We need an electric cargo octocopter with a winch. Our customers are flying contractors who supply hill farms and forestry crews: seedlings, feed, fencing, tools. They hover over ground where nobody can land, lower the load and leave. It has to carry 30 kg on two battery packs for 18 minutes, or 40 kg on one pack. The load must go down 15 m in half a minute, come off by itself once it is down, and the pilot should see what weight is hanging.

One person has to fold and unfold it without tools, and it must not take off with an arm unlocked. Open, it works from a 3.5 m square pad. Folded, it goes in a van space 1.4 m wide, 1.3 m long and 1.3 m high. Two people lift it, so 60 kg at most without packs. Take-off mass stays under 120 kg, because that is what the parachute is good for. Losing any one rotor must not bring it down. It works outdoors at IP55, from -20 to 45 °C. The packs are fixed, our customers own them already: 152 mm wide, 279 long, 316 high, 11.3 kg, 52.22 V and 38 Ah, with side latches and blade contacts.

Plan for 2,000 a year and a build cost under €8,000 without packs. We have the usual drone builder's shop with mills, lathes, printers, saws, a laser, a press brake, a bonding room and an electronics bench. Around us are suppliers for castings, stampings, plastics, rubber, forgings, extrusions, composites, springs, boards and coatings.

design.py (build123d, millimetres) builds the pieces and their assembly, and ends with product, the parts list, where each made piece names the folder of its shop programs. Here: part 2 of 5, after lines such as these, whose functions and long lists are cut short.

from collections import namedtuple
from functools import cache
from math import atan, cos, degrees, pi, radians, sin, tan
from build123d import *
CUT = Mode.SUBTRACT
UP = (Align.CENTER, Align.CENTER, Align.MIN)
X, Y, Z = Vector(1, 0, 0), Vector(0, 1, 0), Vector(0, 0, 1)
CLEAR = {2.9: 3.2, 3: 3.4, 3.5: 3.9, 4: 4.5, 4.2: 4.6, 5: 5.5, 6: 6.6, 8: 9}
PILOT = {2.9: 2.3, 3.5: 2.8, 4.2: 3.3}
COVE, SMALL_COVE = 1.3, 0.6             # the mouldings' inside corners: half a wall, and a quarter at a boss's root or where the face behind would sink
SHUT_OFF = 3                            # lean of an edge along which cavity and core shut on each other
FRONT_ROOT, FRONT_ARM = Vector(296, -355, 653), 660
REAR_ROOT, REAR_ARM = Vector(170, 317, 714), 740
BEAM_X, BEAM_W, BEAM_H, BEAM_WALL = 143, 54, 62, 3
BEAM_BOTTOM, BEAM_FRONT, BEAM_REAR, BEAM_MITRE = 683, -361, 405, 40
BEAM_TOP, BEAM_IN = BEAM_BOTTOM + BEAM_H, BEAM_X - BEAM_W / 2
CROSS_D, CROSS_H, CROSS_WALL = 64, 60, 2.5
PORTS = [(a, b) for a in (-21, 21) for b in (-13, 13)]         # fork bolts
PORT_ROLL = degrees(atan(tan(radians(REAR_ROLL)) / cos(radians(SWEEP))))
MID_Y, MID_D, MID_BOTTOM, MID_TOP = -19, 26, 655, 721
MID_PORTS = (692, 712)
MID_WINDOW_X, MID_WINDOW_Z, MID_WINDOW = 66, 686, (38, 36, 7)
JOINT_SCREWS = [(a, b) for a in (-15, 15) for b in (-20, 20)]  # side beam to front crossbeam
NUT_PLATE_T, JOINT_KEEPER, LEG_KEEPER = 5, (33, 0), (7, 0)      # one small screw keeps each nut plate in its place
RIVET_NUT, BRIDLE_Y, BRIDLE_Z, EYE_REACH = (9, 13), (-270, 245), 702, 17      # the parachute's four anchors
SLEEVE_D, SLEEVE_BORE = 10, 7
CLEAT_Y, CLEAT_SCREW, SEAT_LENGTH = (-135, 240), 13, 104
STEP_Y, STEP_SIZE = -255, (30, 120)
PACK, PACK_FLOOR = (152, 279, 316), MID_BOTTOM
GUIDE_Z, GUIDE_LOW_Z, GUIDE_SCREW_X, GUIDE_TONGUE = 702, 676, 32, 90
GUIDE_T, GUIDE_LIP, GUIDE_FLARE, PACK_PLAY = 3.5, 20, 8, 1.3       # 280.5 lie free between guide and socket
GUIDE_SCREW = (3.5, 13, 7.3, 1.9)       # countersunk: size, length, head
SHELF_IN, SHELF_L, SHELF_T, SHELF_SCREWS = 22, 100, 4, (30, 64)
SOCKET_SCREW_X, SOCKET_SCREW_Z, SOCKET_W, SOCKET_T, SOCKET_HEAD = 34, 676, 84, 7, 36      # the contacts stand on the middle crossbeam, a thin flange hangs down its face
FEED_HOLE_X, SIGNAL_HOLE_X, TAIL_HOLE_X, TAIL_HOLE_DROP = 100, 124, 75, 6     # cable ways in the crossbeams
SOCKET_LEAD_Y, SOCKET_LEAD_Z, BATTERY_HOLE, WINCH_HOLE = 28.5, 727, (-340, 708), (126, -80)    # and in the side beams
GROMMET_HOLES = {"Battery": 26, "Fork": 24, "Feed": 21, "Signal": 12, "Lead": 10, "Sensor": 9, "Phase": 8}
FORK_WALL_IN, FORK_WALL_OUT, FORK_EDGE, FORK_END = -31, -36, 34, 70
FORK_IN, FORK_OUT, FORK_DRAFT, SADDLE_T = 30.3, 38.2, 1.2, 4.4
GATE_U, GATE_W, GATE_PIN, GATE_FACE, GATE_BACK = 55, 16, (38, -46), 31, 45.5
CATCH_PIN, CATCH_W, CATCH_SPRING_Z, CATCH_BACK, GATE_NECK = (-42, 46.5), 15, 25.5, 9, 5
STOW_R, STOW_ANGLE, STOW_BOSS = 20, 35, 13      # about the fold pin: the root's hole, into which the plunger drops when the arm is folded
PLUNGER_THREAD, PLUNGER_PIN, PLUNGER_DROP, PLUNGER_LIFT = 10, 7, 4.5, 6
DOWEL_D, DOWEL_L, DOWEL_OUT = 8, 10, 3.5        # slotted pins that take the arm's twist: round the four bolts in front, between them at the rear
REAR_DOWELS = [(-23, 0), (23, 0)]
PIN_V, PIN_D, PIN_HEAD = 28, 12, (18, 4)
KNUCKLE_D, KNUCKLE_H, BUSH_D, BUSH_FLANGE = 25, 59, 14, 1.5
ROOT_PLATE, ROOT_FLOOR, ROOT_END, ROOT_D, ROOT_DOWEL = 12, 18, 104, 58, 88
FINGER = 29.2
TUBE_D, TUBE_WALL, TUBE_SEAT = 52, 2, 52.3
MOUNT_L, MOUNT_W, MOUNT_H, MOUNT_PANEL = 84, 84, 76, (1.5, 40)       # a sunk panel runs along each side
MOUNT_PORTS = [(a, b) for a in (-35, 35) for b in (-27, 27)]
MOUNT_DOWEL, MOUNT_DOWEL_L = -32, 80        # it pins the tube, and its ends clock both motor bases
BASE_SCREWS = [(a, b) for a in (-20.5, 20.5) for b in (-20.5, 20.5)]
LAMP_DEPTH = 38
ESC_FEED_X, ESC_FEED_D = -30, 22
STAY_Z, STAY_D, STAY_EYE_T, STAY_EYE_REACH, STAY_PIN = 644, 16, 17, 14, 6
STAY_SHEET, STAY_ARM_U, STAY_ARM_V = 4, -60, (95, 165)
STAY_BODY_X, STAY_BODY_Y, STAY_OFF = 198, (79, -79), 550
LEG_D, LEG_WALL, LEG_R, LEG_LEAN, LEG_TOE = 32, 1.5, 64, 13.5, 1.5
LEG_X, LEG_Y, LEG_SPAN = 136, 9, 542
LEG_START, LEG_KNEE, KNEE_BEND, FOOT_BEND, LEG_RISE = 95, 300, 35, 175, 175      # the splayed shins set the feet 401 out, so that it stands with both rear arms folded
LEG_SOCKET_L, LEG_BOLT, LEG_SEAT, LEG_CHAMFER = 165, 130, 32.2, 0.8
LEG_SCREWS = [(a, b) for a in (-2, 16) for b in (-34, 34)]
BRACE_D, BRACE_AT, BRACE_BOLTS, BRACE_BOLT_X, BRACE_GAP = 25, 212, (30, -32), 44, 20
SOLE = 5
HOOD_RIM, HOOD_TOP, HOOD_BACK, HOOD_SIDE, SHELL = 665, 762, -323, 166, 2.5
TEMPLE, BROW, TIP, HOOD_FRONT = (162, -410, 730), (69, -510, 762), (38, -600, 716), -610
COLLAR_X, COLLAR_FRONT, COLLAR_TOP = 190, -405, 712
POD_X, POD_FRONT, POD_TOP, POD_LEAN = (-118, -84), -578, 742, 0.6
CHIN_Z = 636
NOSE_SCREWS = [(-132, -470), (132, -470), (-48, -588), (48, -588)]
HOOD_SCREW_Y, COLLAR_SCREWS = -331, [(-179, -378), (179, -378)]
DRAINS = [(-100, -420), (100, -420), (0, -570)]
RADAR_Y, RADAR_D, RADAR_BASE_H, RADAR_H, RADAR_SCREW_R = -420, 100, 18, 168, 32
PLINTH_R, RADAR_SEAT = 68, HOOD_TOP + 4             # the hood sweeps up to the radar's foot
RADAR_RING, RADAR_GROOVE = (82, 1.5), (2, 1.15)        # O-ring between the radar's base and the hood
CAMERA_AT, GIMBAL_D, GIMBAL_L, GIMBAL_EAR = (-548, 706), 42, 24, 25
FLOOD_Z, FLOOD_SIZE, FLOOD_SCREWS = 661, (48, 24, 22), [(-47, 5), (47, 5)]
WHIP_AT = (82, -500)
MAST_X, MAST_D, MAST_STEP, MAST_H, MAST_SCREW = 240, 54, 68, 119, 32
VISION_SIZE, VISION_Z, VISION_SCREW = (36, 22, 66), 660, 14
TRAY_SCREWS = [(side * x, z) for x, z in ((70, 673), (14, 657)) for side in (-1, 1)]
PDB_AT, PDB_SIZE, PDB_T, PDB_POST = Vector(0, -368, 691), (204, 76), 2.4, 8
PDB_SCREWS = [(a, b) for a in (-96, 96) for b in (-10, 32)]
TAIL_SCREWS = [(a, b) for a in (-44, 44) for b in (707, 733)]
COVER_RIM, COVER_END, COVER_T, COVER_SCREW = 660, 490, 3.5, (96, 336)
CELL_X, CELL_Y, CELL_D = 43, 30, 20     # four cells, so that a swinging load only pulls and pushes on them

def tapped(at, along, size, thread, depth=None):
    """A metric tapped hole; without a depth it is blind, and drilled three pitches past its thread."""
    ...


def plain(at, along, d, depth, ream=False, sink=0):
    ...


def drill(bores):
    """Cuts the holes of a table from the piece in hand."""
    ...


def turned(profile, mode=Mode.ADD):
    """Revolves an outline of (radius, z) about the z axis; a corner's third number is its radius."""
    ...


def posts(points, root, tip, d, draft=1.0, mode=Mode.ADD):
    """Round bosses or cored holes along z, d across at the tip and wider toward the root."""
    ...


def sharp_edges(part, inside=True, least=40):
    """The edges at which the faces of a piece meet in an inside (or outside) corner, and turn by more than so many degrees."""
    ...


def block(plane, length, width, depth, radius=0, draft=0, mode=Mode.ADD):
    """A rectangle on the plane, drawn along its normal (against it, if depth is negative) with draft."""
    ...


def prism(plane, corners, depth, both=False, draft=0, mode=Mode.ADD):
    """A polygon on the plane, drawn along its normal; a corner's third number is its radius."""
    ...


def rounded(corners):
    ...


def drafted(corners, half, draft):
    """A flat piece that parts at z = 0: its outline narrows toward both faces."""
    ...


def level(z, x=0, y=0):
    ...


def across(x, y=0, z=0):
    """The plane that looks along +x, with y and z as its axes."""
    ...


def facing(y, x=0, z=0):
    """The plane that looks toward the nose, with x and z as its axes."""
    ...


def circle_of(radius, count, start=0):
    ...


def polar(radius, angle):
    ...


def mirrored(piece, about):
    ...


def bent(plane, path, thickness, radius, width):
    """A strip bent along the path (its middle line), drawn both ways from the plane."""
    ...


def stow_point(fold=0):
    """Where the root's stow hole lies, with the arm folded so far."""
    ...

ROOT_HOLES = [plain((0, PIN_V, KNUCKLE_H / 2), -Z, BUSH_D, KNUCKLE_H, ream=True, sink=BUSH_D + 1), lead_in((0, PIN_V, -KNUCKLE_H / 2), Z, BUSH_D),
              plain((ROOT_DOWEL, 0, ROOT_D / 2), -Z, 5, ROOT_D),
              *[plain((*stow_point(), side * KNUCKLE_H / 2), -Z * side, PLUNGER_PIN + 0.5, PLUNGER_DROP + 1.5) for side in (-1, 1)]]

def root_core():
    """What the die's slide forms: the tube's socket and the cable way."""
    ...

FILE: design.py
@cache
def arm_root_casting():
    r, half, tip = ROOT_D / 2, KNUCKLE_H / 2, PIN_V + FINGER
    with BuildPart() as root:
        with Locations(across(ROOT_PLATE)):
            Cylinder(r, ROOT_END - ROOT_PLATE, align=UP)
        prism(Plane.XZ, [(ROOT_PLATE, 0), (ROOT_PLATE + 0.5, -half), (ROOT_END, -half), (ROOT_END, half), (ROOT_PLATE + 0.5, half)], half, both=True, mode=Mode.INTERSECT)
        with BuildPart(mode=Mode.ADD):              # knuckle, and the web that ties it to the sleeve and the stow boss
            with BuildSketch():
                with Locations((0, PIN_V)):
                    Circle(KNUCKLE_D / 2)
                Polygon((ROOT_PLATE + 1, 0), (ROOT_FLOOR + 1, 0), (ROOT_FLOOR + 1, PIN_V + 8), (12, PIN_V + 14), (3, PIN_V + 11), (6, PIN_V - 9), (ROOT_PLATE + 1, PIN_V - 14), align=None)
            extrude(amount=half, both=True, taper=1)
        with BuildPart(mode=Mode.ADD):              # fold stop: its end lands flat on the fork's flange
            prism(Plane.XY, [(ROOT_PLATE + 1, 19), (ROOT_FLOOR + 0.5, 19), (ROOT_FLOOR + 0.5, tip + 0.5), (ROOT_PLATE + 1, tip)], 17, both=True, draft=1.5)
            prism(Plane.YZ, [(18, -16), (PIN_V, -16), (tip + 1, -6), (tip + 1, 6), (PIN_V, 16), (18, 16)], 40, both=True, mode=Mode.INTERSECT)
        for side in (-1, 1):
            posts([stow_point()], 0, side * half, STOW_BOSS)
        prism(Plane.XY, [(ROOT_FLOOR - 1, r - 2), (ROOT_FLOOR + 12, r - 2), (ROOT_FLOOR - 1, tip - 2)], 2, both=True, draft=2)
        for side in (-1, 1):                        # land for the gate's screw
            block(level(0, GATE_U, r - 1), GATE_W + 2, 2.1, side * 4, draft=1)
        add(root_core(), mode=CUT)
        for side in (-1, 1):
            posts([(0, PIN_V)], side * half, 0, BUSH_D - 2, mode=CUT)
            block(level(side * half, ROOT_PLATE + 0.5, PIN_V - 0.5), 5.6, 12.5, -side * half, 2.5, 1.2, CUT)
            posts([stow_point()], side * half, 0, PLUNGER_PIN - 1, 0.8, CUT)
    return root.part


def make_arm_root():
    with BuildPart() as root:
        add(arm_root_casting())
        drill([plain((ROOT_END, 0, 0), -X, TUBE_SEAT, ROOT_END - ROOT_FLOOR), *ROOT_HOLES])
    return root.part


PIN_TOP = FORK_OUT + 0.2
PIN_GROOVE = (9, -PIN_TOP - 0.2, 1.15)              # DIN 6799 size 9
PIN_PROFILE = [(PIN_D / 2 - 0.82, -PIN_TOP - 5), (PIN_D / 2 - 0.02, -PIN_TOP - 4.2), (PIN_D / 2 - 0.02, PIN_TOP),
               (PIN_HEAD[0] / 2, PIN_TOP), (PIN_HEAD[0] / 2, PIN_TOP + PIN_HEAD[1] - 0.8), (PIN_HEAD[0] / 2 - 0.8, PIN_TOP + PIN_HEAD[1])]


def make_fold_pin():
    d, z, width = PIN_GROOVE
    with BuildPart() as pin:
        turned([(0, PIN_PROFILE[0][1]), *PIN_PROFILE, (0, PIN_PROFILE[-1][1])])
        turned([(d / 2, z - width), (PIN_D, z - width), (PIN_D, z), (d / 2, z)], CUT)
    return pin.part


GATE_TOP, GATE_BARB, HEEL = FORK_OUT + 1.3, -20, 13     # the heel stops the open gate
GATE_SCREW = (8, 16)                                    # set on the arm's land until the catch just drops; it takes the arm's 1.9 kN
GATE_HOLES = [plain((*GATE_PIN, GATE_W / 2), -Z, 6.2, GATE_W), tapped((GATE_BACK, 0, 0), -X, GATE_SCREW[0], GATE_BACK - GATE_FACE, GATE_BACK - GATE_FACE)]


@cache
def gate_forging():
    """Drawn flat: x toward the open side of the fork, y up."""
    (v, w), neck = GATE_PIN, GATE_TOP + GATE_NECK
    with BuildPart() as gate:
        drafted([(GATE_FACE, w), (v - 3, w - 4), (v - 2, w - HEEL), (v + 2, w - HEEL), (v + 3, w), (GATE_BACK, -10, 40), (GATE_BACK, 10, 40), (GATE_FACE + 8, GATE_TOP + 7, 12),
                 (8, GATE_TOP + 8, 30), (GATE_BARB + 12, neck), (GATE_BARB + 7, neck), (GATE_BARB + 7, neck + 3.5), (GATE_BARB + 4.5, neck + 3.5),
                 (GATE_BARB - 1, neck - 2.5), (GATE_BARB - 1, GATE_TOP), (GATE_FACE, GATE_TOP, 2)], GATE_W / 2, 1.5)
        for side in (-1, 1):
            posts([GATE_PIN], 0, side * GATE_W / 2, 14, 3)
    return gate.part


def make_gate():
    with BuildPart() as gate:
        add(gate_forging())
        drill(GATE_HOLES)
    return gate.part


GATE_PAD, GATE_PAD_HOLE = (30, 15, 2.5), GATE_SCREW[0] + 0.4


def make_gate_pad():
    """It lies round the gate's screw, squeezed by a fifth, and keeps the catch from rattling."""
    with BuildPart() as pad:
        block(Plane.XY, *GATE_PAD, 2)
        Hole(GATE_PAD_HOLE / 2)
    return pad.part


CATCH_TAIL, CATCH_HUB = -45, 19
CATCH_HOLES = [plain((*CATCH_PIN, CATCH_HUB / 2), -Z, 4.2, CATCH_HUB)]


@cache
def catch_casting():
    """A rocker, drawn flat as the gate. The closing gate lifts it by its ramp, its tooth drops behind the barb in line with its pin,
    and its foot rests on the fork; a thumb on its tail lets the gate go."""
    v, w = CATCH_PIN
    barb, top, rest = GATE_BARB + 7.1, GATE_TOP + GATE_NECK + 4, FORK_OUT - 0.85
    with BuildPart() as catch:
        drafted([(v, top), (v + 12.5, top), (v + 14.5, rest), (v + 18.5, rest), (v + 18.5, top), (barb, top), (barb, top - 3.5), (barb + 2, top - 3.5),
                 (barb + 9.2, top + 4.5), (barb + 9.2, top + 5.5), (barb + 1, top + CATCH_BACK, 6), (v - 7, top + CATCH_BACK, 9), (CATCH_TAIL - 4, CATCH_SPRING_Z - 10, 1.5), (CATCH_TAIL + 2, CATCH_SPRING_Z - 10),
                 (CATCH_TAIL + 2, CATCH_SPRING_Z - 7), (CATCH_TAIL, CATCH_SPRING_Z - 5), (CATCH_TAIL, w - 1)], CATCH_W / 2, 1)
        for side in (-1, 1):
            posts([CATCH_PIN], 0, side * CATCH_HUB / 2, 10.4)
            posts([CATCH_PIN], side * CATCH_HUB / 2, 0, 3.4, 1, CUT)
            block(level(side * CATCH_W / 2, v + 17.5, top + CATCH_BACK / 2), 22, 3.8, -side * 5, 1.5, 4, CUT)       # the back is cored to an I
        with Locations(Plane((CATCH_TAIL - 0.5, CATCH_SPRING_Z, 0), z_dir=X)):     # the spring's peg
            Cone(2.1, 1.8, 3.5, align=UP)
    return catch.part


def make_safety_catch():
    with BuildPart() as catch:
        add(catch_casting())
        drill(CATCH_HOLES)
    return catch.part


CATCH_SPRING = {"wire": 0.5, "outer": 5.5, "active_coils": 4, "free_length": 11.5, "fitted_length": FORK_WALL_OUT - CATCH_TAIL}


def make_catch_spring():
    with BuildPart() as spring:
        Cylinder(CATCH_SPRING["outer"] / 2, CATCH_SPRING["fitted_length"], align=UP)
        Hole(CATCH_SPRING["outer"] / 2 - CATCH_SPRING["wire"])
    return spring.part


def arm_tube(length, station, rolls):
    """Rolled carbon tube, bought cut and drilled: x from the fold pin."""
    with BuildPart() as tube:
        with BuildSketch(across(ROOT_FLOOR)):
            Circle(TUBE_D / 2)
            Circle(TUBE_D / 2 - TUBE_WALL, mode=CUT)
        extrude(amount=length + MOUNT_L / 2 - 2 - ROOT_FLOOR)
        chamfer(tube.edges().filter_by(GeomType.CIRCLE).group_by(SortBy.RADIUS)[-1], 0.8)
        drill([plain((length + MOUNT_DOWEL, 0, 30), -Z, 6, 60), plain((length - station + ESC_FEED_X, 0, 30), -Z, ESC_FEED_D, 60),
               *[plain((ROOT_DOWEL, *polar(30, 90 + roll)), (0, *polar(-1, 90 + roll)), 5, 60) for roll in rolls]])
    return tube.part


MOUNT_SEAT = 10
MOUNT_HOLES = ([tapped((x, y, side * MOUNT_H / 2), -Z * side, 6, MOUNT_SEAT, MOUNT_SEAT + 0.5) for x, y in BASE_SCREWS for side in (-1, 1)]
               + [plain((MOUNT_DOWEL, 0, MOUNT_H / 2), -Z, 6, MOUNT_H)]
               + [tapped((side * MOUNT_L / 2, *port), -X * side, 5, 14) for port in MOUNT_PORTS for side in (-1, 1)])


@cache
def mount_section():
    w, h, ring = MOUNT_W / 2, MOUNT_H / 2, TUBE_SEAT / 2 + 2.4
    with BuildSketch() as section:
        add(rounded([(-w, 8 - h), (5 - w, -h), (w - 5, -h), (w, 8 - h), (w, h - 8), (w - 5, h), (5 - w, h), (-w, h - 8)]))
        with BuildSketch(mode=CUT):
            RectangleRounded(MOUNT_W - 5, MOUNT_H - 2 * MOUNT_SEAT, 2)
            RectangleRounded(30, MOUNT_H - 5, 2)
            Circle(ring, mode=CUT)
            Rectangle(MOUNT_W, 2.4, mode=CUT)
            with Locations((-w, 0), (w, 0)):
                Rectangle(2 * MOUNT_PANEL[0] + 5, MOUNT_PANEL[1] + 8, mode=CUT)
            with Locations(*[(y, z) for y in (-14, 14) for z in (-26, 26)]):
                Rectangle(4, 9, mode=CUT)
            with Locations(*MOUNT_PORTS):
                Circle(5, mode=CUT)
        with Locations((-w - 1, 0), (w + 1, 0)):
            RectangleRounded(2 * MOUNT_PANEL[0] + 2, MOUNT_PANEL[1], 1, mode=CUT)
        Circle(TUBE_SEAT / 2, mode=CUT)
        with Locations(*MOUNT_PORTS):
            Circle(2.1, mode=CUT)
    return section.sketch


def make_motor_mount():
    with BuildPart() as mount:
        extrude(across(-MOUNT_L / 2) * mount_section(), MOUNT_L)
        drill(MOUNT_HOLES)
    return mount.part


CAP_SCREWS = [MOUNT_PORTS[0], MOUNT_PORTS[3]]


def make_lamp_housing():
    """On the front mounts' outer ends; z points out along the arm."""
    with BuildPart() as housing:
        with BuildSketch():
            Rectangle(MOUNT_W, MOUNT_H - 4)
        extrude(amount=LAMP_DEPTH - 2, taper=1.5)
        fillet(housing.faces().sort_by(Axis.Z)[-1].edges().filter_by(Axis.Y), 14)
        for side in (-1, 1):                        # bumper lips
            with BuildPart(mode=Mode.ADD):
                block(level(0, 0, side * (MOUNT_H / 2 - 2.2)), MOUNT_W + 1.6, 3.6, LAMP_DEPTH + 4, draft=0.8)
                prism(facing(0), [(-44, 0), (44, 0), (42, LAMP_DEPTH + 4, 18), (-42, LAMP_DEPTH + 4, 18)], 50, both=True, mode=Mode.INTERSECT)
        fillet(sharp_edges(housing.part), SMALL_COVE)
        with BuildPart(mode=CUT) as room:
            block(Plane.XY, MOUNT_W - 5, MOUNT_H - 6, LAMP_DEPTH - 4.5, draft=1.5)
            fillet(faces().sort_by(Axis.Z)[-1].edges().filter_by(Axis.Y), 11.5)
            for side, (x, y) in zip((-1, 1), CAP_SCREWS):       # the screws' wells are joined fully into their corners
                block(level(0, x + side * 10, y + side * 10), 33, 33, LAMP_DEPTH, 6.5, -0.8, CUT)
            fillet(sharp_edges(room.part, False) - faces().sort_by(Axis.Z)[0].edges(), SMALL_COVE)
        for side, (x, y) in zip((-1, 1), CAP_SCREWS):           # the wells are oblong, which cores those corners out; each opens to the side where its wall would thin out
            block(level(2.5, x, y + side * 0.7), 9.4, 10.8, LAMP_DEPTH, 4, -0.5, CUT)
            block(level(LAMP_DEPTH - 14, x + side * 8, y + side * 0.7), 16, 10.6, 14, draft=-0.5, mode=CUT)
        posts(CAP_SCREWS, 2.5, 0, CLEAR[5], mode=CUT)
        posts([(0, 12)], LAMP_DEPTH, LAMP_DEPTH - 6, 5.1, 0.5, CUT)
    return housing.part


def make_mount_cap():
    with BuildPart() as cap:
        block(Plane.XY, MOUNT_W - 1, MOUNT_H - 6, 2.5, 6, 2)
        posts(CAP_SCREWS, 2.5, 0, CLEAR[5], mode=CUT)
    return cap.part


# Stays

STAY_SHELF = STAY_Z - STAY_EYE_T / 2 - REAR_ROOT.Z
STAY_SHELF_V, STAY_SHELF_END = (STAY_ARM_V[0] - 11, STAY_ARM_V[1] + 11), STAY_ARM_U - 11
STAY_ARM_OUTLINE = [(STAY_SHELF_V[1], STAY_SHELF + STAY_SHEET), (STAY_SHELF_V[1], STAY_SHELF + 10, 3), (44, 33, 4), (28, 33, 4), (28, -33, 3), (70, -33, 6),
                    (STAY_SHELF_V[0], STAY_SHELF + 10, 3), (STAY_SHELF_V[0], STAY_SHELF + STAY_SHEET)]
STAY_BEND = [(-(MOUNT_L + STAY_SHEET) / 2, STAY_SHELF + STAY_SHEET + 1), (-(MOUNT_L + STAY_SHEET) / 2, STAY_SHELF - STAY_SHEET / 2), (STAY_SHELF_END, STAY_SHELF - STAY_SHEET / 2)]
STAY_LUG_TOP, STAY_LUG_HALF, STAY_LUG_REACH, STAY_LUG_RIM = 728, 92, 38, 15


def make_right_stay_bracket():
    # On the inner end of a rear mount; its shelf carries both stays above the lower rotor's disc
    t, back, (near, far) = STAY_SHEET, -MOUNT_L / 2, STAY_SHELF_V
    with BuildPart() as bracket:
        prism(across(back), [(-y, z, *r) for y, z, *r in STAY_ARM_OUTLINE], -t)
        bent(facing(-(near + far) / 2), STAY_BEND, t, t, far - near)
        drill([plain((back, *port), -X, CLEAR[5], t) for port in MOUNT_PORTS[:2]]
              + [plain((STAY_ARM_U, -v, STAY_SHELF), -Z, STAY_PIN + 0.2, t) for v in STAY_ARM_V])
    return bracket.part


def make_left_stay_bracket():
    return mirrored(make_right_stay_bracket(), Plane.XZ)


STAY_LUG_HOLES = [plain((STAY_BODY_X - BEAM_X - BEAM_W / 2, y, STAY_Z), -Z, STAY_PIN + 0.2, STAY_EYE_T) for y in STAY_BODY_Y]


@cache
def stay_lug_casting():
    """A ribbed tray on a side beam's outer face; x outward from that face, z as in the aircraft."""
    t, shelf, half = STAY_SHEET, STAY_Z - STAY_EYE_T / 2, STAY_LUG_HALF
    with BuildPart() as lug:
        prism(Plane.YZ, [(-half, shelf - t), (half, shelf - t), (half, shelf + 22, 6), (18, STAY_LUG_TOP, 8), (-18, STAY_LUG_TOP, 8), (-half, shelf + 22, 6)], STAY_LUG_RIM, draft=1.5)
        prism(across(STAY_LUG_RIM), [(3 - half, shelf, 1), (half - 3, shelf, 1), (half - 3, shelf + 20, 3), (17, STAY_LUG_TOP - 3, 5), (-17, STAY_LUG_TOP - 3, 5), (3 - half, shelf + 20, 3)],
              3 - STAY_LUG_RIM, draft=3, mode=CUT)
        block(across(STAY_LUG_RIM, 0, shelf - t / 2 + 0.2), 2 * half - 0.8, t - 0.4, STAY_LUG_REACH - STAY_LUG_RIM, draft=1)
        for z in MID_PORTS:
            with Locations(across(0, 0, z)):
                Cone(7.4, 7, t, align=UP)
                Cone(CLEAR[6] / 2, CLEAR[6] / 2 + 0.3, t, align=UP, mode=CUT)
    return lug.part


def make_stay_lug():
    with BuildPart() as lug:
        add(stay_lug_casting())
        drill(STAY_LUG_HOLES)
    return lug.part


def make_stay_eye():
    """An eye for the detent pin, with a ribbed plug; it is bonded into the stay with both pins in their lugs, which sets the length."""
    with BuildPart() as eye:
        with BuildSketch():
            Circle(7)
            Rectangle(STAY_EYE_REACH - 1, 3.6, align=(Align.MIN, Align.CENTER))
        extrude(amount=STAY_EYE_T / 2, both=True, taper=1)
        with Locations(across(STAY_EYE_REACH - 2)):
            Cylinder(STAY_D / 2, 2, align=UP)
        with BuildPart(mode=Mode.ADD):
            with Locations(across(STAY_EYE_REACH)):
                Cylinder(STAY_D / 2 - 1.05, 24, align=UP)
            for y in (-1, 1):
                for z in (-1, 1):
                    block(level(z * 1.2, STAY_EYE_REACH + 11, y * 6.3), 20, 10, z * 7, draft=-2, mode=CUT)
        for side in (-1, 1):
            posts([(0, 0)], side * STAY_EYE_T / 2, 0, STAY_PIN + 0.05, 0.5, CUT)
    return eye.part


# Frame

def rolled(points, angle):
    return [(a * cos(radians(angle)) - b * sin(radians(angle)), a * sin(radians(angle)) + b * cos(radians(angle))) for a, b in points]


REAR_PORTS = rolled(PORTS, -PORT_ROLL)
SEAT_SCREWS = [(side * CLEAT_SCREW, y) for y in CLEAT_Y for side in (-1, 1)]


def leg_place(side, end):
    """Top of a leg socket's flange, on the side beam's underside; end is -1 in front."""
    return Pos(side * LEG_X, LEG_Y, BEAM_BOTTOM) * Rot(0, 0, -side * LEG_TOE) * Pos(0, end * LEG_SPAN / 2) * Rot(0, 0, 90 - 90 * side)


@cache
def beam_section():
    with BuildSketch() as section:
        RectangleRounded(BEAM_W, BEAM_H, 4)
        RectangleRounded(BEAM_W - 2 * BEAM_WALL, BEAM_H - 2 * BEAM_WALL, 1, mode=CUT)
    return section.sketch


def rivet_nut_hole(at, along, depth):
    return plain(at, along, RIVET_NUT[0], depth, sink=RIVET_NUT[0] + 1)


def beam_cable_ways(side):
    depth, leads = BEAM_WALL + 0.5, ((MID_Y - side * SOCKET_LEAD_Y, SOCKET_LEAD_Z), BATTERY_HOLE)
    return [*[plain((side * BEAM_IN, y, z), X * side, GROMMET_HOLES["Battery"], depth) for y, z in leads], *[plain((*WINCH_HOLE, BEAM_BOTTOM), Z, GROMMET_HOLES["Lead"], depth)] * (side > 0)]


def beam_holes(side):
    """In the aircraft's axes."""
    x, out, inside = side * BEAM_X, X * side, BEAM_WALL + 0.5
    ports = [(REAR_ROOT.Y + a, REAR_ROOT.Z + b) for a, b in REAR_PORTS] + [(MID_Y, z) for z in MID_PORTS]
    outer, inner = x + side * BEAM_W / 2, x - side * BEAM_W / 2
    return [*[plain((outer, y, z), -out, SLEEVE_D + 0.1, inside) for y, z in ports],
            *[plain((inner, y, z), out, CLEAR[6], inside) for y, z in ports],
            plain((outer, REAR_ROOT.Y, REAR_ROOT.Z), -out, GROMMET_HOLES["Fork"], inside), plain((inner, REAR_ROOT.Y, REAR_ROOT.Z), out, GROMMET_HOLES["Feed"], inside),
            *beam_cable_ways(side),
            *[plain((outer, REAR_ROOT.Y + a, REAR_ROOT.Z + b), -out, DOWEL_D, inside) for a, b in rolled(REAR_DOWELS, -PORT_ROLL)],
            *[rivet_nut_hole((inner, y, BRIDLE_Z), out, inside) for y in BRIDLE_Y],
            *[plain((leg_place(side, end) * Pos(*LEG_KEEPER)).position, Z, CLEAR[4], inside) for end in (-1, 1)],
            *[plain((x + a, FRONT_ROOT.Y + b, BEAM_BOTTOM), Z, CLEAR[5], inside) for a, b in JOINT_SCREWS],
            *[plain((x + a, FRONT_ROOT.Y + b, BEAM_TOP), -Z, 10, inside) for a, b in JOINT_SCREWS if b > 0],
            *[plain((leg_place(side, end) * Pos(*p)).position, Z, CLEAR[6], inside) for end in (-1, 1) for p in LEG_SCREWS],
            *[plain((x + a, y, BEAM_TOP), -Z, PILOT[3.5], inside) for a, y in [*SEAT_SCREWS, (0, HOOD_SCREW_Y)]]]


def side_beam(side):
    middle = (BEAM_BOTTOM + BEAM_TOP) / 2
    with BuildPart() as beam:
        extrude(facing(BEAM_REAR, side * BEAM_X, middle) * beam_section(), BEAM_REAR - BEAM_FRONT + BEAM_H)
        split(bisect_by=Plane((0, BEAM_FRONT, middle), z_dir=(0, *polar(1, -BEAM_MITRE))))
        drill(beam_holes(side))
    return beam.part


def make_left_side_beam():
    return side_beam(-1)


def make_right_side_beam():
    return side_beam(1)


@cache
def cross_section(roll):
    with BuildSketch() as section:
        RectangleRounded(CROSS_D, CROSS_H, 3)
        RectangleRounded(CROSS_D - 2 * CROSS_WALL, CROSS_H - 2 * CROSS_WALL, 1, mode=CUT)
        for y, z in rolled(PORTS, roll):            # screw ports, each tied to the nearest wall
            to_side = CROSS_D / 2 - abs(y) < CROSS_H / 2 - abs(z)
            wall = (y / abs(y) * (CROSS_D / 2 - 1), z) if to_side else (y, z / abs(z) * (CROSS_H / 2 - 1))
            with Locations((y, z)):
                Circle(5.2 if roll else 5.6)
            with Locations(((y + wall[0]) / 2, (z + wall[1]) / 2)):
                Rectangle(max(abs(wall[0] - y), 3.6), max(abs(wall[1] - z), 3.6))
        with Locations(*rolled(PORTS, roll)):
            Circle(2.5, mode=CUT)
    return section.sketch


def port_threads(half, ports, thread=20):
    return [tapped((side * half, y, z), -X * side, 6, thread) for y, z in ports for side in (-1, 1)]


FRONT_CABLE_WAYS = ([plain((side * x, -CROSS_D / 2, 0), Y, GROMMET_HOLES[kind], CROSS_WALL + 0.3) for x, kind in ((FEED_HOLE_X, "Feed"), (SIGNAL_HOLE_X, "Signal")) for side in (-1, 1)]
                    + [plain((side * MAST_X, 0, CROSS_H / 2), -Z, GROMMET_HOLES["Lead"], CROSS_WALL + 0.3) for side in (-1, 1)])
REAR_CABLE_WAYS = [plain((side * TAIL_HOLE_X, CROSS_D / 2, -TAIL_HOLE_DROP), -Y, GROMMET_HOLES["Lead"], CROSS_WALL + 0.3) for side in (-1, 1)]


def front_cross_holes():
    """About the crossbeam's middle."""
    top, face, wall = CROSS_H / 2, CROSS_D / 2, CROSS_WALL + 0.3
    pairs = lambda xs: [side * x for x in xs for side in (-1, 1)]
    return [*port_threads(FRONT_ROOT.X, PORTS, 26),
            *[plain((side * FRONT_ROOT.X, y, z), -X * side, DOWEL_D, DOWEL_L - DOWEL_OUT) for y, z in PORTS for side in (-1, 1)],
            *[plain((x, JOINT_KEEPER[1], top), -Z, CLEAR[4], wall) for x in pairs([BEAM_X + JOINT_KEEPER[0]])],
            *[plain((x + a, b, top), -Z, CLEAR[5], wall) for x in pairs([BEAM_X]) for a, b in JOINT_SCREWS],
            *[plain((x, 0, top), -Z, PILOT[3.5], wall) for x in pairs([MAST_X - MAST_SCREW, MAST_X + MAST_SCREW])],
            *[plain((x, y - FRONT_ROOT.Y, top), -Z, PILOT[3.5], wall) for x, y in COLLAR_SCREWS],
            *FRONT_CABLE_WAYS,
            *[plain((x, PDB_AT.Y - FRONT_ROOT.Y + y, top), -Z, PILOT[2.9], wall) for x, y in PDB_SCREWS],
            *[plain((x, -face, 2), Y, PILOT[2.9], wall) for x in pairs([MAST_X - VISION_SCREW, MAST_X + VISION_SCREW])],
            *[plain((x, -face, 2), Y, 8, wall) for x in pairs([MAST_X])],
            *[plain((x, -face, z - FRONT_ROOT.Z), Y, PILOT[4.2], wall) for x, z in TRAY_SCREWS],
            *[plain((x, face, GUIDE_LOW_Z - FRONT_ROOT.Z), -Y, PILOT[3.5], wall) for x in pairs([GUIDE_SCREW_X])]]


def rear_cross_holes():
    top, face, wall = CROSS_H / 2, CROSS_D / 2, CROSS_WALL + 0.3
    return [*port_threads(BEAM_IN, REAR_PORTS, 22),
            *[plain((side * GUIDE_SCREW_X, -face, GUIDE_Z - REAR_ROOT.Z), Y, PILOT[3.5], wall) for side in (-1, 1)],
            *[rivet_nut_hole((x, face, z - REAR_ROOT.Z), -Y, wall) for x, z in TAIL_SCREWS],
            *[plain((side * COVER_SCREW[0], COVER_SCREW[1] - REAR_ROOT.Y, top), -Z, PILOT[3.5], wall) for side in (-1, 1)],
            *REAR_CABLE_WAYS]


def make_front_crossbeam():
    with BuildPart() as beam:
        extrude(across(0) * cross_section(0), FRONT_ROOT.X, both=True)
        drill(front_cross_holes())
    return beam.part


def make_rear_crossbeam():
    with BuildPart() as beam:
        extrude(across(0) * cross_section(-PORT_ROLL), BEAM_IN, both=True)
        drill(rear_cross_holes())
    return beam.part


MID_FLOOR = 6
MID_HOLES = [*port_threads(BEAM_IN, [(0, z) for z in MID_PORTS], 16),
             *[tapped((side * x, 0, MID_BOTTOM), Z, 5, MID_FLOOR, MID_FLOOR) for side in (-1, 1) for x in SHELF_SCREWS],
             *[plain((side * SOCKET_SCREW_X, -MID_D / 2, SOCKET_SCREW_Z), Y, CLEAR[4], MID_D) for side in (-1, 1)]]


@cache
def mid_section():
    """y across, z as in the aircraft."""
    with BuildSketch() as section:
        with Locations((0, MID_BOTTOM)):
            RectangleRounded(MID_D, MID_TOP - MID_BOTTOM, 2, align=UP[1:])
        with Locations((0, MID_BOTTOM + MID_FLOOR)):
            RectangleRounded(MID_D - 5, MID_TOP - MID_BOTTOM - MID_FLOOR - 2.5, 1, align=UP[1:], mode=CUT)
        with Locations(*[(0, z) for z in MID_PORTS]):
            Rectangle(MID_D - 2, 2.5)
            Circle(5.2)
            Circle(2.5, mode=CUT)
    return section.sketch


def make_middle_crossbeam():
    with BuildPart() as beam:
        extrude(across(0) * mid_section(), BEAM_IN, both=True)
        for side in (-1, 1):
            block(facing(MID_D / 2, side * MID_WINDOW_X, MID_WINDOW_Z), *MID_WINDOW[:2], MID_D, MID_WINDOW[2], mode=CUT)
        drill(MID_HOLES)
    return beam.part


SLEEVE_L = BEAM_W - BEAM_WALL


def make_crush_sleeve():
    with BuildPart() as sleeve:
        Cylinder(SLEEVE_D / 2, SLEEVE_L, align=UP)
        Hole(SLEEVE_BORE / 2)
    return sleeve.part


JOINT_PLATE, LEG_PLATE = (46, 54, NUT_PLATE_T, 3), (43, 84, 7)
JOINT_PLATE_HOLES = [tapped((*p, JOINT_PLATE[2]), -Z, size, JOINT_PLATE[2], JOINT_PLATE[2]) for size, points in ((5, JOINT_SCREWS), (4, [JOINT_KEEPER])) for p in points]
LEG_PLATE_HOLES = [tapped((*p, LEG_PLATE[2]), -Z, size, LEG_PLATE[2], LEG_PLATE[2]) for size, points in ((6, LEG_SCREWS), (4, [LEG_KEEPER])) for p in points]


def make_joint_nut_plate():
    (a, b), tip = (side / 2 for side in JOINT_PLATE[:2]), JOINT_KEEPER[0] + 7
    half = [(-a, b, JOINT_PLATE[3]), (a, b, JOINT_PLATE[3]), (a, 7, 2), (tip, 7, 3)]
    with BuildPart() as plate:
        prism(Plane.XY, [*[(x, -y, r) for x, y, r in half], *half[::-1]], JOINT_PLATE[2])
        drill(JOINT_PLATE_HOLES)
    return plate.part


def make_leg_nut_plate():
    """It fills the side beam's floor from wall to wall; the front ones lie turned about their keeper."""
    with BuildPart() as plate:
        block(Plane.XY, *LEG_PLATE)
        drill(LEG_PLATE_HOLES)
    return plate.part


def make_beam_plug():
    with BuildPart() as plug:
        block(Plane.XY, BEAM_W, BEAM_H, 2.5, 4, 2)
        block(Plane.XY, BEAM_W - 2 * BEAM_WALL - 0.1, BEAM_H - 2 * BEAM_WALL - 0.1, -9, 2.5, 0.5)
        with BuildPart(mode=CUT):
            block(level(-9), BEAM_W - 2 * BEAM_WALL - 3, BEAM_H - 2 * BEAM_WALL - 3, 9, 1.2, 1)
            fillet(faces().sort_by(Axis.Z)[-1].edges(), SMALL_COVE)
    return plug.part


SEAT_T, CLEAT_T = 2, 4


def make_battery_seat():
    # A wear pad on the side beam, y from the cleat
    with BuildPart() as seat:
        block(level(0, 0, 1), 44, 22, SEAT_T, 3, 3)
        block(level(0, 0, 22), 8, 28, SEAT_T, draft=3)
        block(level(0, 0, (SEAT_LENGTH + 30) / 2), BEAM_W - 7, SEAT_LENGTH - 30, SEAT_T, 3, 1.5)
        posts([(-CLEAT_SCREW, 0), (CLEAT_SCREW, 0)], SEAT_T, 0, CLEAR[3.5], mode=CUT)
    return seat.part


def make_battery_cleat():
    # Its use, to take the eye of a transport strap
    with BuildPart() as cleat:
        with BuildSketch():
            SlotOverall(38, 12)
            Circle(8)
        extrude(amount=CLEAT_T, taper=8)
        posts([(0, 0)], CLEAT_T, 20, 4.6, 2)
        posts([(-CLEAT_SCREW, 0), (CLEAT_SCREW, 0)], CLEAT_T, 0, CLEAR[3.5], 2, CUT)
    return cleat.part


def make_grip_pad():
    with BuildPart() as pad:
        block(Plane.XY, *STEP_SIZE, 1.5, 6, 3)
        with BuildSketch(level(1.5)):
            with GridLocations(0, 15, 1, 7):
                RectangleRounded(STEP_SIZE[0] - 6, 4, 1.5, rotation=15)
        extrude(amount=2.5, taper=8)
    return pad.part

def make_battery_guide():
    """z points into the bay, y up from the middle of the flared lips, which take a pack 152 wide; the pack stands on the tongue's ledge."""
    lip, ledge, t = PACK[0] / 2 + PACK_PLAY, PACK_FLOOR - GUIDE_Z - 1.7, GUIDE_T
    holes = [(side * GUIDE_SCREW_X, z - GUIDE_Z) for side in (-1, 1) for z in (GUIDE_Z, GUIDE_LOW_Z)]
    with BuildPart() as guide:
        with BuildSketch():
            RectangleRounded(2 * (lip + GUIDE_FLARE + 6), 32, 3)
            with Locations((0, (ledge - 3) / 2)):
                RectangleRounded(GUIDE_TONGUE, 3 - ledge, 3)
        extrude(amount=t, taper=2)
        for side in (-1, 1):
            prism(level(t), [(side * x, *rest) for x, *rest in ((lip, -15), (lip + 3.4, -15), (lip + 3.4, 0, 2), (lip + GUIDE_FLARE + 3, 13.3), (lip + GUIDE_FLARE, 15), (lip, 1, 5))][::side], GUIDE_LIP, draft=1)
        block(level(t, 0, ledge), GUIDE_TONGUE - 6, 3.4, GUIDE_LIP, draft=1)
        fillet(sharp_edges(guide.part).filter_by_position(Axis.Z, t - 0.1, t + 0.1), SMALL_COVE)
        posts(holes, t, 0, CLEAR[3.5], mode=CUT)
        posts(holes, t, t - GUIDE_SCREW[3], GUIDE_SCREW[0], 45, CUT)
    return guide.part


SHELF_WAIST = PACK[0] / 2 + PACK_PLAY + SHELF_T / 2
SHELF_BEND = [(SHELF_IN, -SHELF_T / 2), (SHELF_WAIST + 3, -SHELF_T / 2), (SHELF_WAIST - 0.3, 40), (SHELF_WAIST + GUIDE_FLARE + 1, 56)]
SHELF_CELL_HOLES = [plain((CELL_X, y, 0), -Z, CLEAR[5], SHELF_T, sink=11.3) for y in (-CELL_Y, CELL_Y)]


def shelf_blank():
    with BuildPart() as shelf:
        bent(Plane.XZ, SHELF_BEND, SHELF_T, SHELF_T, SHELF_L)
        block(level(-SHELF_T, SHELF_WAIST + 12), 40, MID_D + 4, 70, 2, mode=CUT)
        drill([plain((x, 0, 0), -Z, CLEAR[5], SHELF_T) for x in SHELF_SCREWS])
    return shelf.part


def make_pack_shelf():
    """Under the middle crossbeam, reaching into both bays, with a flared ear beside each pack; the winch hangs under it. The packs' own latches drop into that beam's windows."""
    with BuildPart() as shelf:
        add(shelf_blank())
        drill(SHELF_CELL_HOLES)
    return shelf.part


# Landing gear

@cache
def hoop_runs():
    """Straight runs and bends from the front socket over the arch to the rear socket; the feet stand on the floor."""
    drop = (BEAM_BOTTOM - SOLE - LEG_D / 2) / cos(radians(LEG_LEAN))
    knee, arch = radians(KNEE_BEND), FOOT_BEND - KNEE_BEND - 90
    shin = (drop - LEG_KNEE - LEG_R * (sin(knee) + 1 + sin(knee))) / cos(knee)
    inward = (-LEG_R * (1 - cos(knee)) - shin * sin(knee) + LEG_R * (cos(knee) + sin(radians(arch)))
              + LEG_RISE * cos(radians(arch)) + LEG_R * sin(radians(arch)))
    half = [(LEG_KNEE - LEG_START, -KNEE_BEND), (shin, FOOT_BEND), (LEG_RISE, -arch)]
    middle = LEG_SPAN - 2 * inward
    return [*half, (middle, -arch), (LEG_RISE, FOOT_BEND), (shin, -KNEE_BEND), (LEG_KNEE - LEG_START, 0)]


@cache
def hoop_path():
    """In the hoop's plane: x along the aircraft, y up."""
    with BuildLine() as path:
        at, way = Vector(-LEG_SPAN / 2, -LEG_START), -Y
        for run, bend in hoop_runs():
            at = Line(at, at + way * run) @ 1
            if bend:
                arc = JernArc(at, way, LEG_R, bend)
                at, way = arc @ 1, arc % 1
    return path.wire()


def hoop_holes():
    """For both sockets' bolts, and in the front leg for the brace's."""
    places = [(-1, LEG_BOLT, CLEAR[5]), (1, LEG_BOLT, CLEAR[5]), *((-1, BRACE_AT + b, 6.2) for b in BRACE_BOLTS)]
    return [plain((end * (LEG_SPAN / 2 + 20), -s, 0), -X * end, d, 40) for end, s, d in places]


def make_landing_hoop():
    with BuildPart() as hoop:
        with BuildSketch(Plane(hoop_path() @ 0, z_dir=hoop_path() % 0)):
            Circle(LEG_D / 2)
            Circle(LEG_D / 2 - LEG_WALL, mode=CUT)
        sweep(path=hoop_path())
        chamfer([face.outer_wire().edge() for face in hoop.faces().filter_by(GeomType.PLANE)], LEG_CHAMFER)
        drill(hoop_holes())
    return hoop.part


LEG_FLANGE, LEG_FLANGE_T = Plane.XY.rotated((0, LEG_LEAN, 0)), 8
LEG_SOCKET_HOLES = [*[plain(LEG_FLANGE.from_local_coords(p), -LEG_FLANGE.z_dir, CLEAR[6], LEG_FLANGE_T + 1) for p in LEG_SCREWS],
                    plain((0, 25, -LEG_BOLT), -Y, CLEAR[5], 50)]


def leg_flange_stock():
    """The flange's drafted outline, before its faces are cut to the lean."""
    with BuildPart() as stock:
        block(level(12), 49, 89, -30, 8.5, SHUT_OFF)
    return stock.part


@cache
def leg_socket_casting():
    """z up along the leg."""
    with BuildPart() as socket:
        add(leg_flange_stock())
        split(bisect_by=LEG_FLANGE.offset(-LEG_FLANGE_T))
        posts([(0, 0)], 12, -LEG_SOCKET_L, 38, 0.7)
        split(bisect_by=LEG_FLANGE, keep=Keep.BOTTOM)
        posts([(0, 0)], 12, 5 - LEG_START, 33, 1, CUT)
        posts([(0, 0)], -LEG_SOCKET_L, -LEG_START, LEG_SEAT - 2.6, 0.8, CUT)
        posts([(0, 0)], 5 - LEG_START, -LEG_START, 26, 2, CUT)
    return socket.part


def make_leg_socket():
    with BuildPart() as socket:
        add(leg_socket_casting())
        drill([plain((0, 0, -LEG_SOCKET_L), Z, LEG_SEAT, LEG_SOCKET_L - LEG_START), *LEG_SOCKET_HOLES])
    return socket.part


LEG_WAY = Vector(sin(radians(LEG_LEAN)), 0, -cos(radians(LEG_LEAN)))
CLAMP_SEAT = LEG_D / 2 + 4


def clamp_bolts():
    """In the clamp's plane, from where the brace's axis meets the leg's: x outward, y up."""
    return [(LEG_WAY.X * s, LEG_WAY.Z * s) for s in BRACE_BOLTS] + [(-BRACE_BOLT_X, 0)]


def clamp_tubes(wall, extra):
    way = Vector(LEG_WAY.X, LEG_WAY.Z)
    with BuildPart() as tubes:
        with Locations(Plane((0, 0, 0), z_dir=way)):
            Cylinder(LEG_D / 2 + wall, 88 + extra)
        with Locations(Plane((0, 0, 0), z_dir=-X)):
            Cylinder(BRACE_D / 2 + wall, 56 + extra / 2, align=UP)
    return tubes.part


@cache
def make_brace_clamp_a():
    """Half of a gusseted tee; three bolts draw the halves onto leg and brace."""
    with BuildPart() as clamp:
        add(clamp_tubes(2.6, 0))
        prism(Plane.XY, [(-20, 40), (-54, 12), (-54, -12), (-4, -44), (0, 0)], 2.8, draft=2)
        posts(clamp_bolts(), 2, CLAMP_SEAT, 10.5)
        split(bisect_by=level(0.3))
        fillet([edge for edge in sharp_edges(clamp.part) if edge.length > 10], COVE)
        add(clamp_tubes(0, 10), mode=CUT)
        posts(clamp_bolts(), CLAMP_SEAT, 2, CLEAR[5], 0.5, CUT)
    return clamp.part


def make_brace_clamp_b():
    return mirrored(make_brace_clamp_a(), Plane.YZ)


def hoop_place(side):
    return Pos(side * LEG_X, LEG_Y, BEAM_BOTTOM) * Rot(0, 0, -side * LEG_TOE) * Rot(0, -side * LEG_LEAN, 0) * Location(across(0))


BRACE_NODE = (hoop_place(1) * Pos(-LEG_SPAN / 2, -BRACE_AT)).position
BRACE_HOLES = [plain((side * (BRACE_NODE.X - BRACE_BOLT_X), 0, BRACE_D / 2), -Z, CLEAR[5], BRACE_D) for side in (-1, 1)]


def make_cross_brace():
    with BuildPart() as brace:
        with BuildSketch(Plane.YZ):
            Circle(BRACE_D / 2)
            Circle(BRACE_D / 2 - LEG_WALL, mode=CUT)
        extrude(amount=BRACE_NODE.X - BRACE_GAP, both=True)
        drill(BRACE_HOLES)
    return brace.part


FOOT_RIM = -LEG_R - 1


def make_foot():
    """A shoe under a hoop's lowest bend; about that bend's centre, z up."""
    with BuildPart() as foot:
        Torus(LEG_R, LEG_D / 2 + SOLE, rotation=(90, 0, 0))
        Torus(LEG_R, LEG_D / 2, rotation=(90, 0, 0), mode=CUT)
        split(bisect_by=level(FOOT_RIM), keep=Keep.BOTTOM)
    return foot.part


# Nose

def facet(a, b, c):
    """The plane through three corners of the nose, looking outward."""
    a, b, c = Vector(a), Vector(b), Vector(c)
    normal = (b - a).cross(c - a).normalized()
    return Plane(a, z_dir=normal if normal.dot(a - Vector(0, RADAR_Y, HOOD_RIM + 10)) > 0 else -normal)


def facetted(planes, inset, low, high, radius=0):
    """What lies inside all the planes, each moved in by inset, between two heights; the edges above its foot take the radius."""
    with BuildPart() as body:
        block(level(low, 0, RADAR_Y), 500, 500, high - low)
        for plane in planes:
            split(bisect_by=plane.offset(-inset), keep=Keep.BOTTOM)
        if radius:
            fillet(body.edges() - body.faces().sort_by(Axis.Z)[0].edges(), radius)
    return body.part


def wall(x, y, out, lean=1.5):
    """An upright face through a point of the rim that leans in toward the top."""
    return Plane((x, y, HOOD_RIM), z_dir=Vector(out).normalized() + Z * tan(radians(lean)))


def both_sides(planes):
    flip = lambda v: Vector(-v.X, v.Y, v.Z)
    return [*planes, *(Plane(flip(p.origin), z_dir=flip(p.z_dir)) for p in planes)]


def radar_plinth():
    r, h = RADAR_D / 2 + 1, RADAR_SEAT - HOOD_TOP
    with BuildPart() as plinth:
        with BuildSketch(Plane.XZ):
            with BuildLine():
                Polyline((r, h), (0, h), (0, -1), (PLINTH_R, -1), (PLINTH_R, 0))
                ThreePointArc((PLINTH_R, 0), ((r + PLINTH_R) / 2, h / 3), (r, h))
            make_face()
        revolve(axis=Axis.Z)
    return plinth.part


NOSE_FACE = Plane((0, HOOD_FRONT, HOOD_RIM), x_dir=X, z_dir=facet(TIP, (0, *TIP[1:]), (0, HOOD_FRONT, HOOD_RIM)).z_dir)


def hood_body(inset, radius=0):
    """Main body, the collars over the crossbeam, the shoulders over the side beams, the camera pod and the radar's plinth."""
    low, back = HOOD_RIM - bool(inset), wall(0, HOOD_BACK, Y)
    main = [back, facet(BROW, TIP, (0, *TIP[1:])), NOSE_FACE,
            *both_sides([facet(TEMPLE, BROW, TIP), facet(TEMPLE, BROW, Vector(BROW) + Y), wall(HOOD_SIDE, 0, X, 2)])]
    collar = [back.offset(-0.3 * radius), wall(0, COLLAR_FRONT, -Y), Plane((0, COLLAR_FRONT, COLLAR_TOP - 10), z_dir=(0, -1, 1)),
              *both_sides([wall(COLLAR_X, 0, X), Plane((COLLAR_X, 0, COLLAR_TOP - 6), z_dir=(1, 0, 1.6))])]
    shoulder = [back.offset(-0.15 * radius), wall(0, COLLAR_FRONT + 4, -Y), Plane((0, HOOD_SCREW_Y - 9, BEAM_TOP + SHELL), z_dir=(0, -0.42, 1)),
                *both_sides([wall(BEAM_X + BEAM_W / 2 + 5.5, 0, X, 1)])]
    pod = [wall(0, -480, Y), wall(0, POD_FRONT, -Y), wall(POD_X[0], 0, -X, POD_LEAN), wall(POD_X[1], 0, X, 4),
           Plane((0, POD_FRONT, POD_TOP - 8), z_dir=(0, -1, 3)), Plane((POD_X[1], 0, POD_TOP - 6), z_dir=(1, 0, 2.5))]
    with BuildPart() as body:
        for planes, top in ((main, HOOD_TOP), (collar, COLLAR_TOP + 12), (shoulder, BEAM_TOP + SHELL), (pod, POD_TOP)):
            add(facetted(planes, inset, low, top - inset, radius))
        if not inset:                               # where the pod and the collars stand on the main body
            fillet([edge for edge in sharp_edges(body.part) if edge.center().Z < TEMPLE[2] - 10 or edge.center().Y < TEMPLE[1]], COVE)
        add(Pos(0, RADAR_Y, HOOD_TOP - inset) * radar_plinth())
    return body.part


RADAR_SCREWS = [(x, RADAR_Y + y) for x, y in circle_of(RADAR_SCREW_R, 3, 90)]
GIMBAL = Pos(POD_X[0], CAMERA_AT[0], HOOD_RIM) * Rot(0, POD_LEAN, 0) * Location(Plane((0, 0, CAMERA_AT[1] - HOOD_RIM), x_dir=Z, z_dir=-X))
GIMBAL_SCREWS = circle_of(GIMBAL_EAR, 2, -45)
HOOD_HOLES = [plain(NOSE_FACE.from_local_coords(p), -NOSE_FACE.z_dir, CLEAR[3], SHELL + 1) for p in FLOOD_SCREWS]
HOOD_HOLES += [plain((GIMBAL * Pos(x, y)).position, -Plane(GIMBAL).z_dir, d, SHELL + 1) for x, y, d in [(0, 0, 10), *((*p, CLEAR[3]) for p in GIMBAL_SCREWS)]]


def hood_openings():
    """Notches, all open to the rim, for the crossbeam, the side beams and the floodlight."""
    with BuildPart() as notches:
        block(level(HOOD_RIM - 1, 0, FRONT_ROOT.Y + 3), 2 * COLLAR_X + 20, CROSS_D + 9, BEAM_BOTTOM + 1 - HOOD_RIM, draft=SHUT_OFF)
        for side in (-1, 1):
            block(level(HOOD_RIM, side * BEAM_X, HOOD_BACK - 2), BEAM_W + 9, 20, BEAM_TOP - HOOD_RIM, draft=3)
        block(level(HOOD_RIM - 1, 0, HOOD_FRONT + 4), FLOOD_SIZE[0] + 1.4, 24, FLOOD_Z + FLOOD_SIZE[2] / 2 + 1.5 - HOOD_RIM, draft=3)
    return notches.part


def hood_room():
    """The inside, round the wells of the two screws that go into the crossbeam."""
    with BuildPart() as room:
        add(hood_body(SHELL, COVE))
        posts(COLLAR_SCREWS, HOOD_TOP, BEAM_BOTTOM, 11, mode=CUT)
    return room.part


@cache
def hood_moulding():
    with BuildPart() as bosses:
        posts(NOSE_SCREWS, HOOD_TOP, HOOD_RIM + 0.2, 5.8, 0.5)
        add(hood_body(SHELL / 2), mode=Mode.INTERSECT)
    with BuildPart() as hood:
        add(hood_body(0))
        add(hood_room(), mode=CUT)
        posts(COLLAR_SCREWS, HOOD_TOP, BEAM_BOTTOM + SHELL, 7.4, mode=CUT)
        posts(COLLAR_SCREWS, BEAM_BOTTOM + SHELL, BEAM_BOTTOM, CLEAR[3.5], mode=CUT)
        add(bosses.part)
        fillet([edge for edge in sharp_edges(hood.part) if min((edge @ 0.5 - (x, y, (edge @ 0.5).Z)).length for x, y in NOSE_SCREWS) < 5], SMALL_COVE)
        posts(NOSE_SCREWS, HOOD_RIM, HOOD_RIM + 9, PILOT[2.9] - 0.1, 0.5, CUT)
        add(hood_openings(), mode=CUT)
        posts(RADAR_SCREWS, RADAR_SEAT, RADAR_SEAT - SHELL, CLEAR[4], mode=CUT)
        posts([(0, RADAR_Y)], RADAR_SEAT, RADAR_SEAT - SHELL, 20, mode=CUT)
        posts([(-BEAM_X, HOOD_SCREW_Y), (BEAM_X, HOOD_SCREW_Y)], BEAM_TOP + SHELL, BEAM_TOP, CLEAR[3.5], mode=CUT)
    return hood.part


def make_nose_hood():
    with BuildPart() as hood:
        add(hood_moulding())
        drill(HOOD_HOLES)
    return hood.part


CHIN_BACK = wall(0, FRONT_ROOT.Y - CROSS_D / 2 - 0.5, Y, -SHUT_OFF)      # the shell is open toward the crossbeam


def chin_body(inset):
    """The lower shell's outside, or its room: the hood's rim, drawn in toward the chin."""
    high, rear, cheek = HOOD_RIM + bool(inset), CHIN_BACK.offset(4 * inset), facet(TEMPLE, BROW, TIP)
    on_rim = Vector(HOOD_SIDE, cheek.origin.Y + ((cheek.origin.X - HOOD_SIDE) * cheek.z_dir.X + (cheek.origin.Z - HOOD_RIM) * cheek.z_dir.Z) / cheek.z_dir.Y)
    main = [rear, wall(0, HOOD_FRONT, -Y, -30), *both_sides([wall(HOOD_SIDE, 0, X, -25), wall(on_rim.X, on_rim.Y, (cheek.z_dir.X, cheek.z_dir.Y), -42)])]
    collar = [rear, wall(0, COLLAR_FRONT, -Y, -1.5), *both_sides([wall(COLLAR_X, 0, X, -1.5)])]
    pod = [wall(0, -480, Y, -2), wall(0, POD_FRONT, -Y, -55), wall(POD_X[0], 0, -X, -35), wall(POD_X[1], 0, X, -4)]
    with BuildPart() as body:
        for planes in (main, collar, pod):
            add(facetted(planes, inset, CHIN_Z + inset, high))
        corners = sharp_edges(body.part, False, 10) if inset else sharp_edges(body.part)
        fillet(corners - body.faces().sort_by(Axis.Z)[-1].edges(), COVE)
    return body.part


WHIPS = [(side * WHIP_AT[0], WHIP_AT[1]) for side in (-1, 1)]
CHIN_SEAT = HOOD_RIM - 2.5


def flood_notch():
    with BuildPart() as notch:
        block(level(HOOD_RIM + 1, 0, HOOD_FRONT + 4), FLOOD_SIZE[0] + 1.8, 24, FLOOD_Z - FLOOD_SIZE[2] / 2 - 1 - HOOD_RIM, draft=3)
    return notch.part


def chin_room():
    """The inside, round the wells of the four screws."""
    with BuildPart() as room:
        add(chin_body(SHELL))
        posts(NOSE_SCREWS, CHIN_Z, HOOD_RIM, 11, mode=CUT)
    return room.part


def make_nose_chin():
    with BuildPart() as chin:
        add(chin_body(0))
        add(chin_room(), mode=CUT)
        posts(NOSE_SCREWS, CHIN_Z, CHIN_SEAT, 7.4, mode=CUT)
        posts(NOSE_SCREWS, CHIN_SEAT, HOOD_RIM, CLEAR[2.9], mode=CUT)
        posts(WHIPS, CHIN_Z + SHELL, CHIN_Z, 6.4, mode=CUT)
        posts(DRAINS, CHIN_Z + SHELL, CHIN_Z, 4, mode=CUT)
        add(flood_notch(), mode=CUT)
    return chin.part


def make_radar_base():
    r = RADAR_D / 2
    with BuildPart() as base:
        turned([(25, 0), (r - 0.3, 0), (r, RADAR_BASE_H), (r - 2.4, RADAR_BASE_H), (r - 2.5, RADAR_BASE_H + 6), (r - 3.9, RADAR_BASE_H + 6), (r - 4.2, SHELL, COVE), (25.1, SHELL)])
        posts(circle_of(RADAR_SCREW_R, 3, 90), SHELL, 0, CLEAR[4], mode=CUT)
        inner, outer = ((sum(RADAR_RING) + side * RADAR_GROOVE[0]) / 2 for side in (-1, 1))
        turned([(inner, 0), (outer, 0), (outer, RADAR_GROOVE[1], 0.3), (inner, RADAR_GROOVE[1], 0.3)], CUT)
    return base.part


VENT = plain((0, -RADAR_D / 2, RADAR_H - 10), Y, 6, 6)


@cache
def radome_moulding():
    r, z = RADAR_D / 2, RADAR_BASE_H
    with BuildPart() as dome:
        turned([(r - 2.35, z), (r, z), (r - 1.4, RADAR_H - 4), (r - 5, RADAR_H), (0, RADAR_H), (0, RADAR_H - 2.4), (r - 6, RADAR_H - 2.4), (r - 3.75, RADAR_H - 5)])
    return dome.part


def make_radome():
    with BuildPart() as dome:
        add(radome_moulding())
        drill([VENT])
    return dome.part


def make_mast_base():
    r, ears = MAST_D / 2, [(-MAST_SCREW, 0), (MAST_SCREW, 0)]
    with BuildPart() as base:
        with BuildSketch():
            SlotCenterToCenter(2 * MAST_SCREW, 10)
        extrude(amount=SHELL, taper=3)
        Cone(r + 0.6, r, MAST_STEP - 2, align=UP)
        Cone(r - 1.65, r - 2.25, MAST_STEP - 2, align=UP, mode=CUT)
        posts(ears, SHELL, 0, CLEAR[3.5], mode=CUT)
    return base.part


def make_mast_cap():
    r, z = MAST_D / 2, MAST_STEP
    with BuildPart() as cap:
        turned([(r - 3.8, z - 7), (r - 2.35, z - 7), (r - 2.3, z - 2), (r, z - 2), (r - 0.4, z), (18.5, z, 1), (15, MAST_H - 2), (13, MAST_H), (0, MAST_H),
                (0, MAST_H - 2), (13, MAST_H - 2, 1), (16.6, z - 2, 2), (r - 4, z - 2, 1)])
    return cap.part


CAMERA_D, CAMERA_L, LENS_D = 38, 28, 14


def make_camera_housing():
    """z points away from the gimbal motor; the lens looks along -y through the notch."""
    r = CAMERA_D / 2
    with BuildPart() as housing:
        Cone(r, r - 0.6, CAMERA_L, align=UP)
        fillet(housing.edges().sort_by(Axis.Z)[-1], 11)
        with BuildPart(mode=CUT):
            Cone(r - 2, r - 2.6, CAMERA_L - 2, align=UP)
            fillet(edges().sort_by(Axis.Z)[-1], 9)
        add(lens_notch(), mode=CUT)
    return housing.part


def lens_notch():
    top, height = LENS_D / 2 + 0.2, 17.4
    foot = top + height * tan(radians(SHUT_OFF))
    with BuildPart() as notch:
        prism(facing(-10), [(-foot, 0), (foot, 0), (top, height, 6.5), (-top, height, 6.5)], 12)
        split(bisect_by=Plane((0, -CAMERA_D / 2 - 2, 0), z_dir=(0, -1, tan(radians(SHUT_OFF)))), keep=Keep.BOTTOM)
    return notch.part
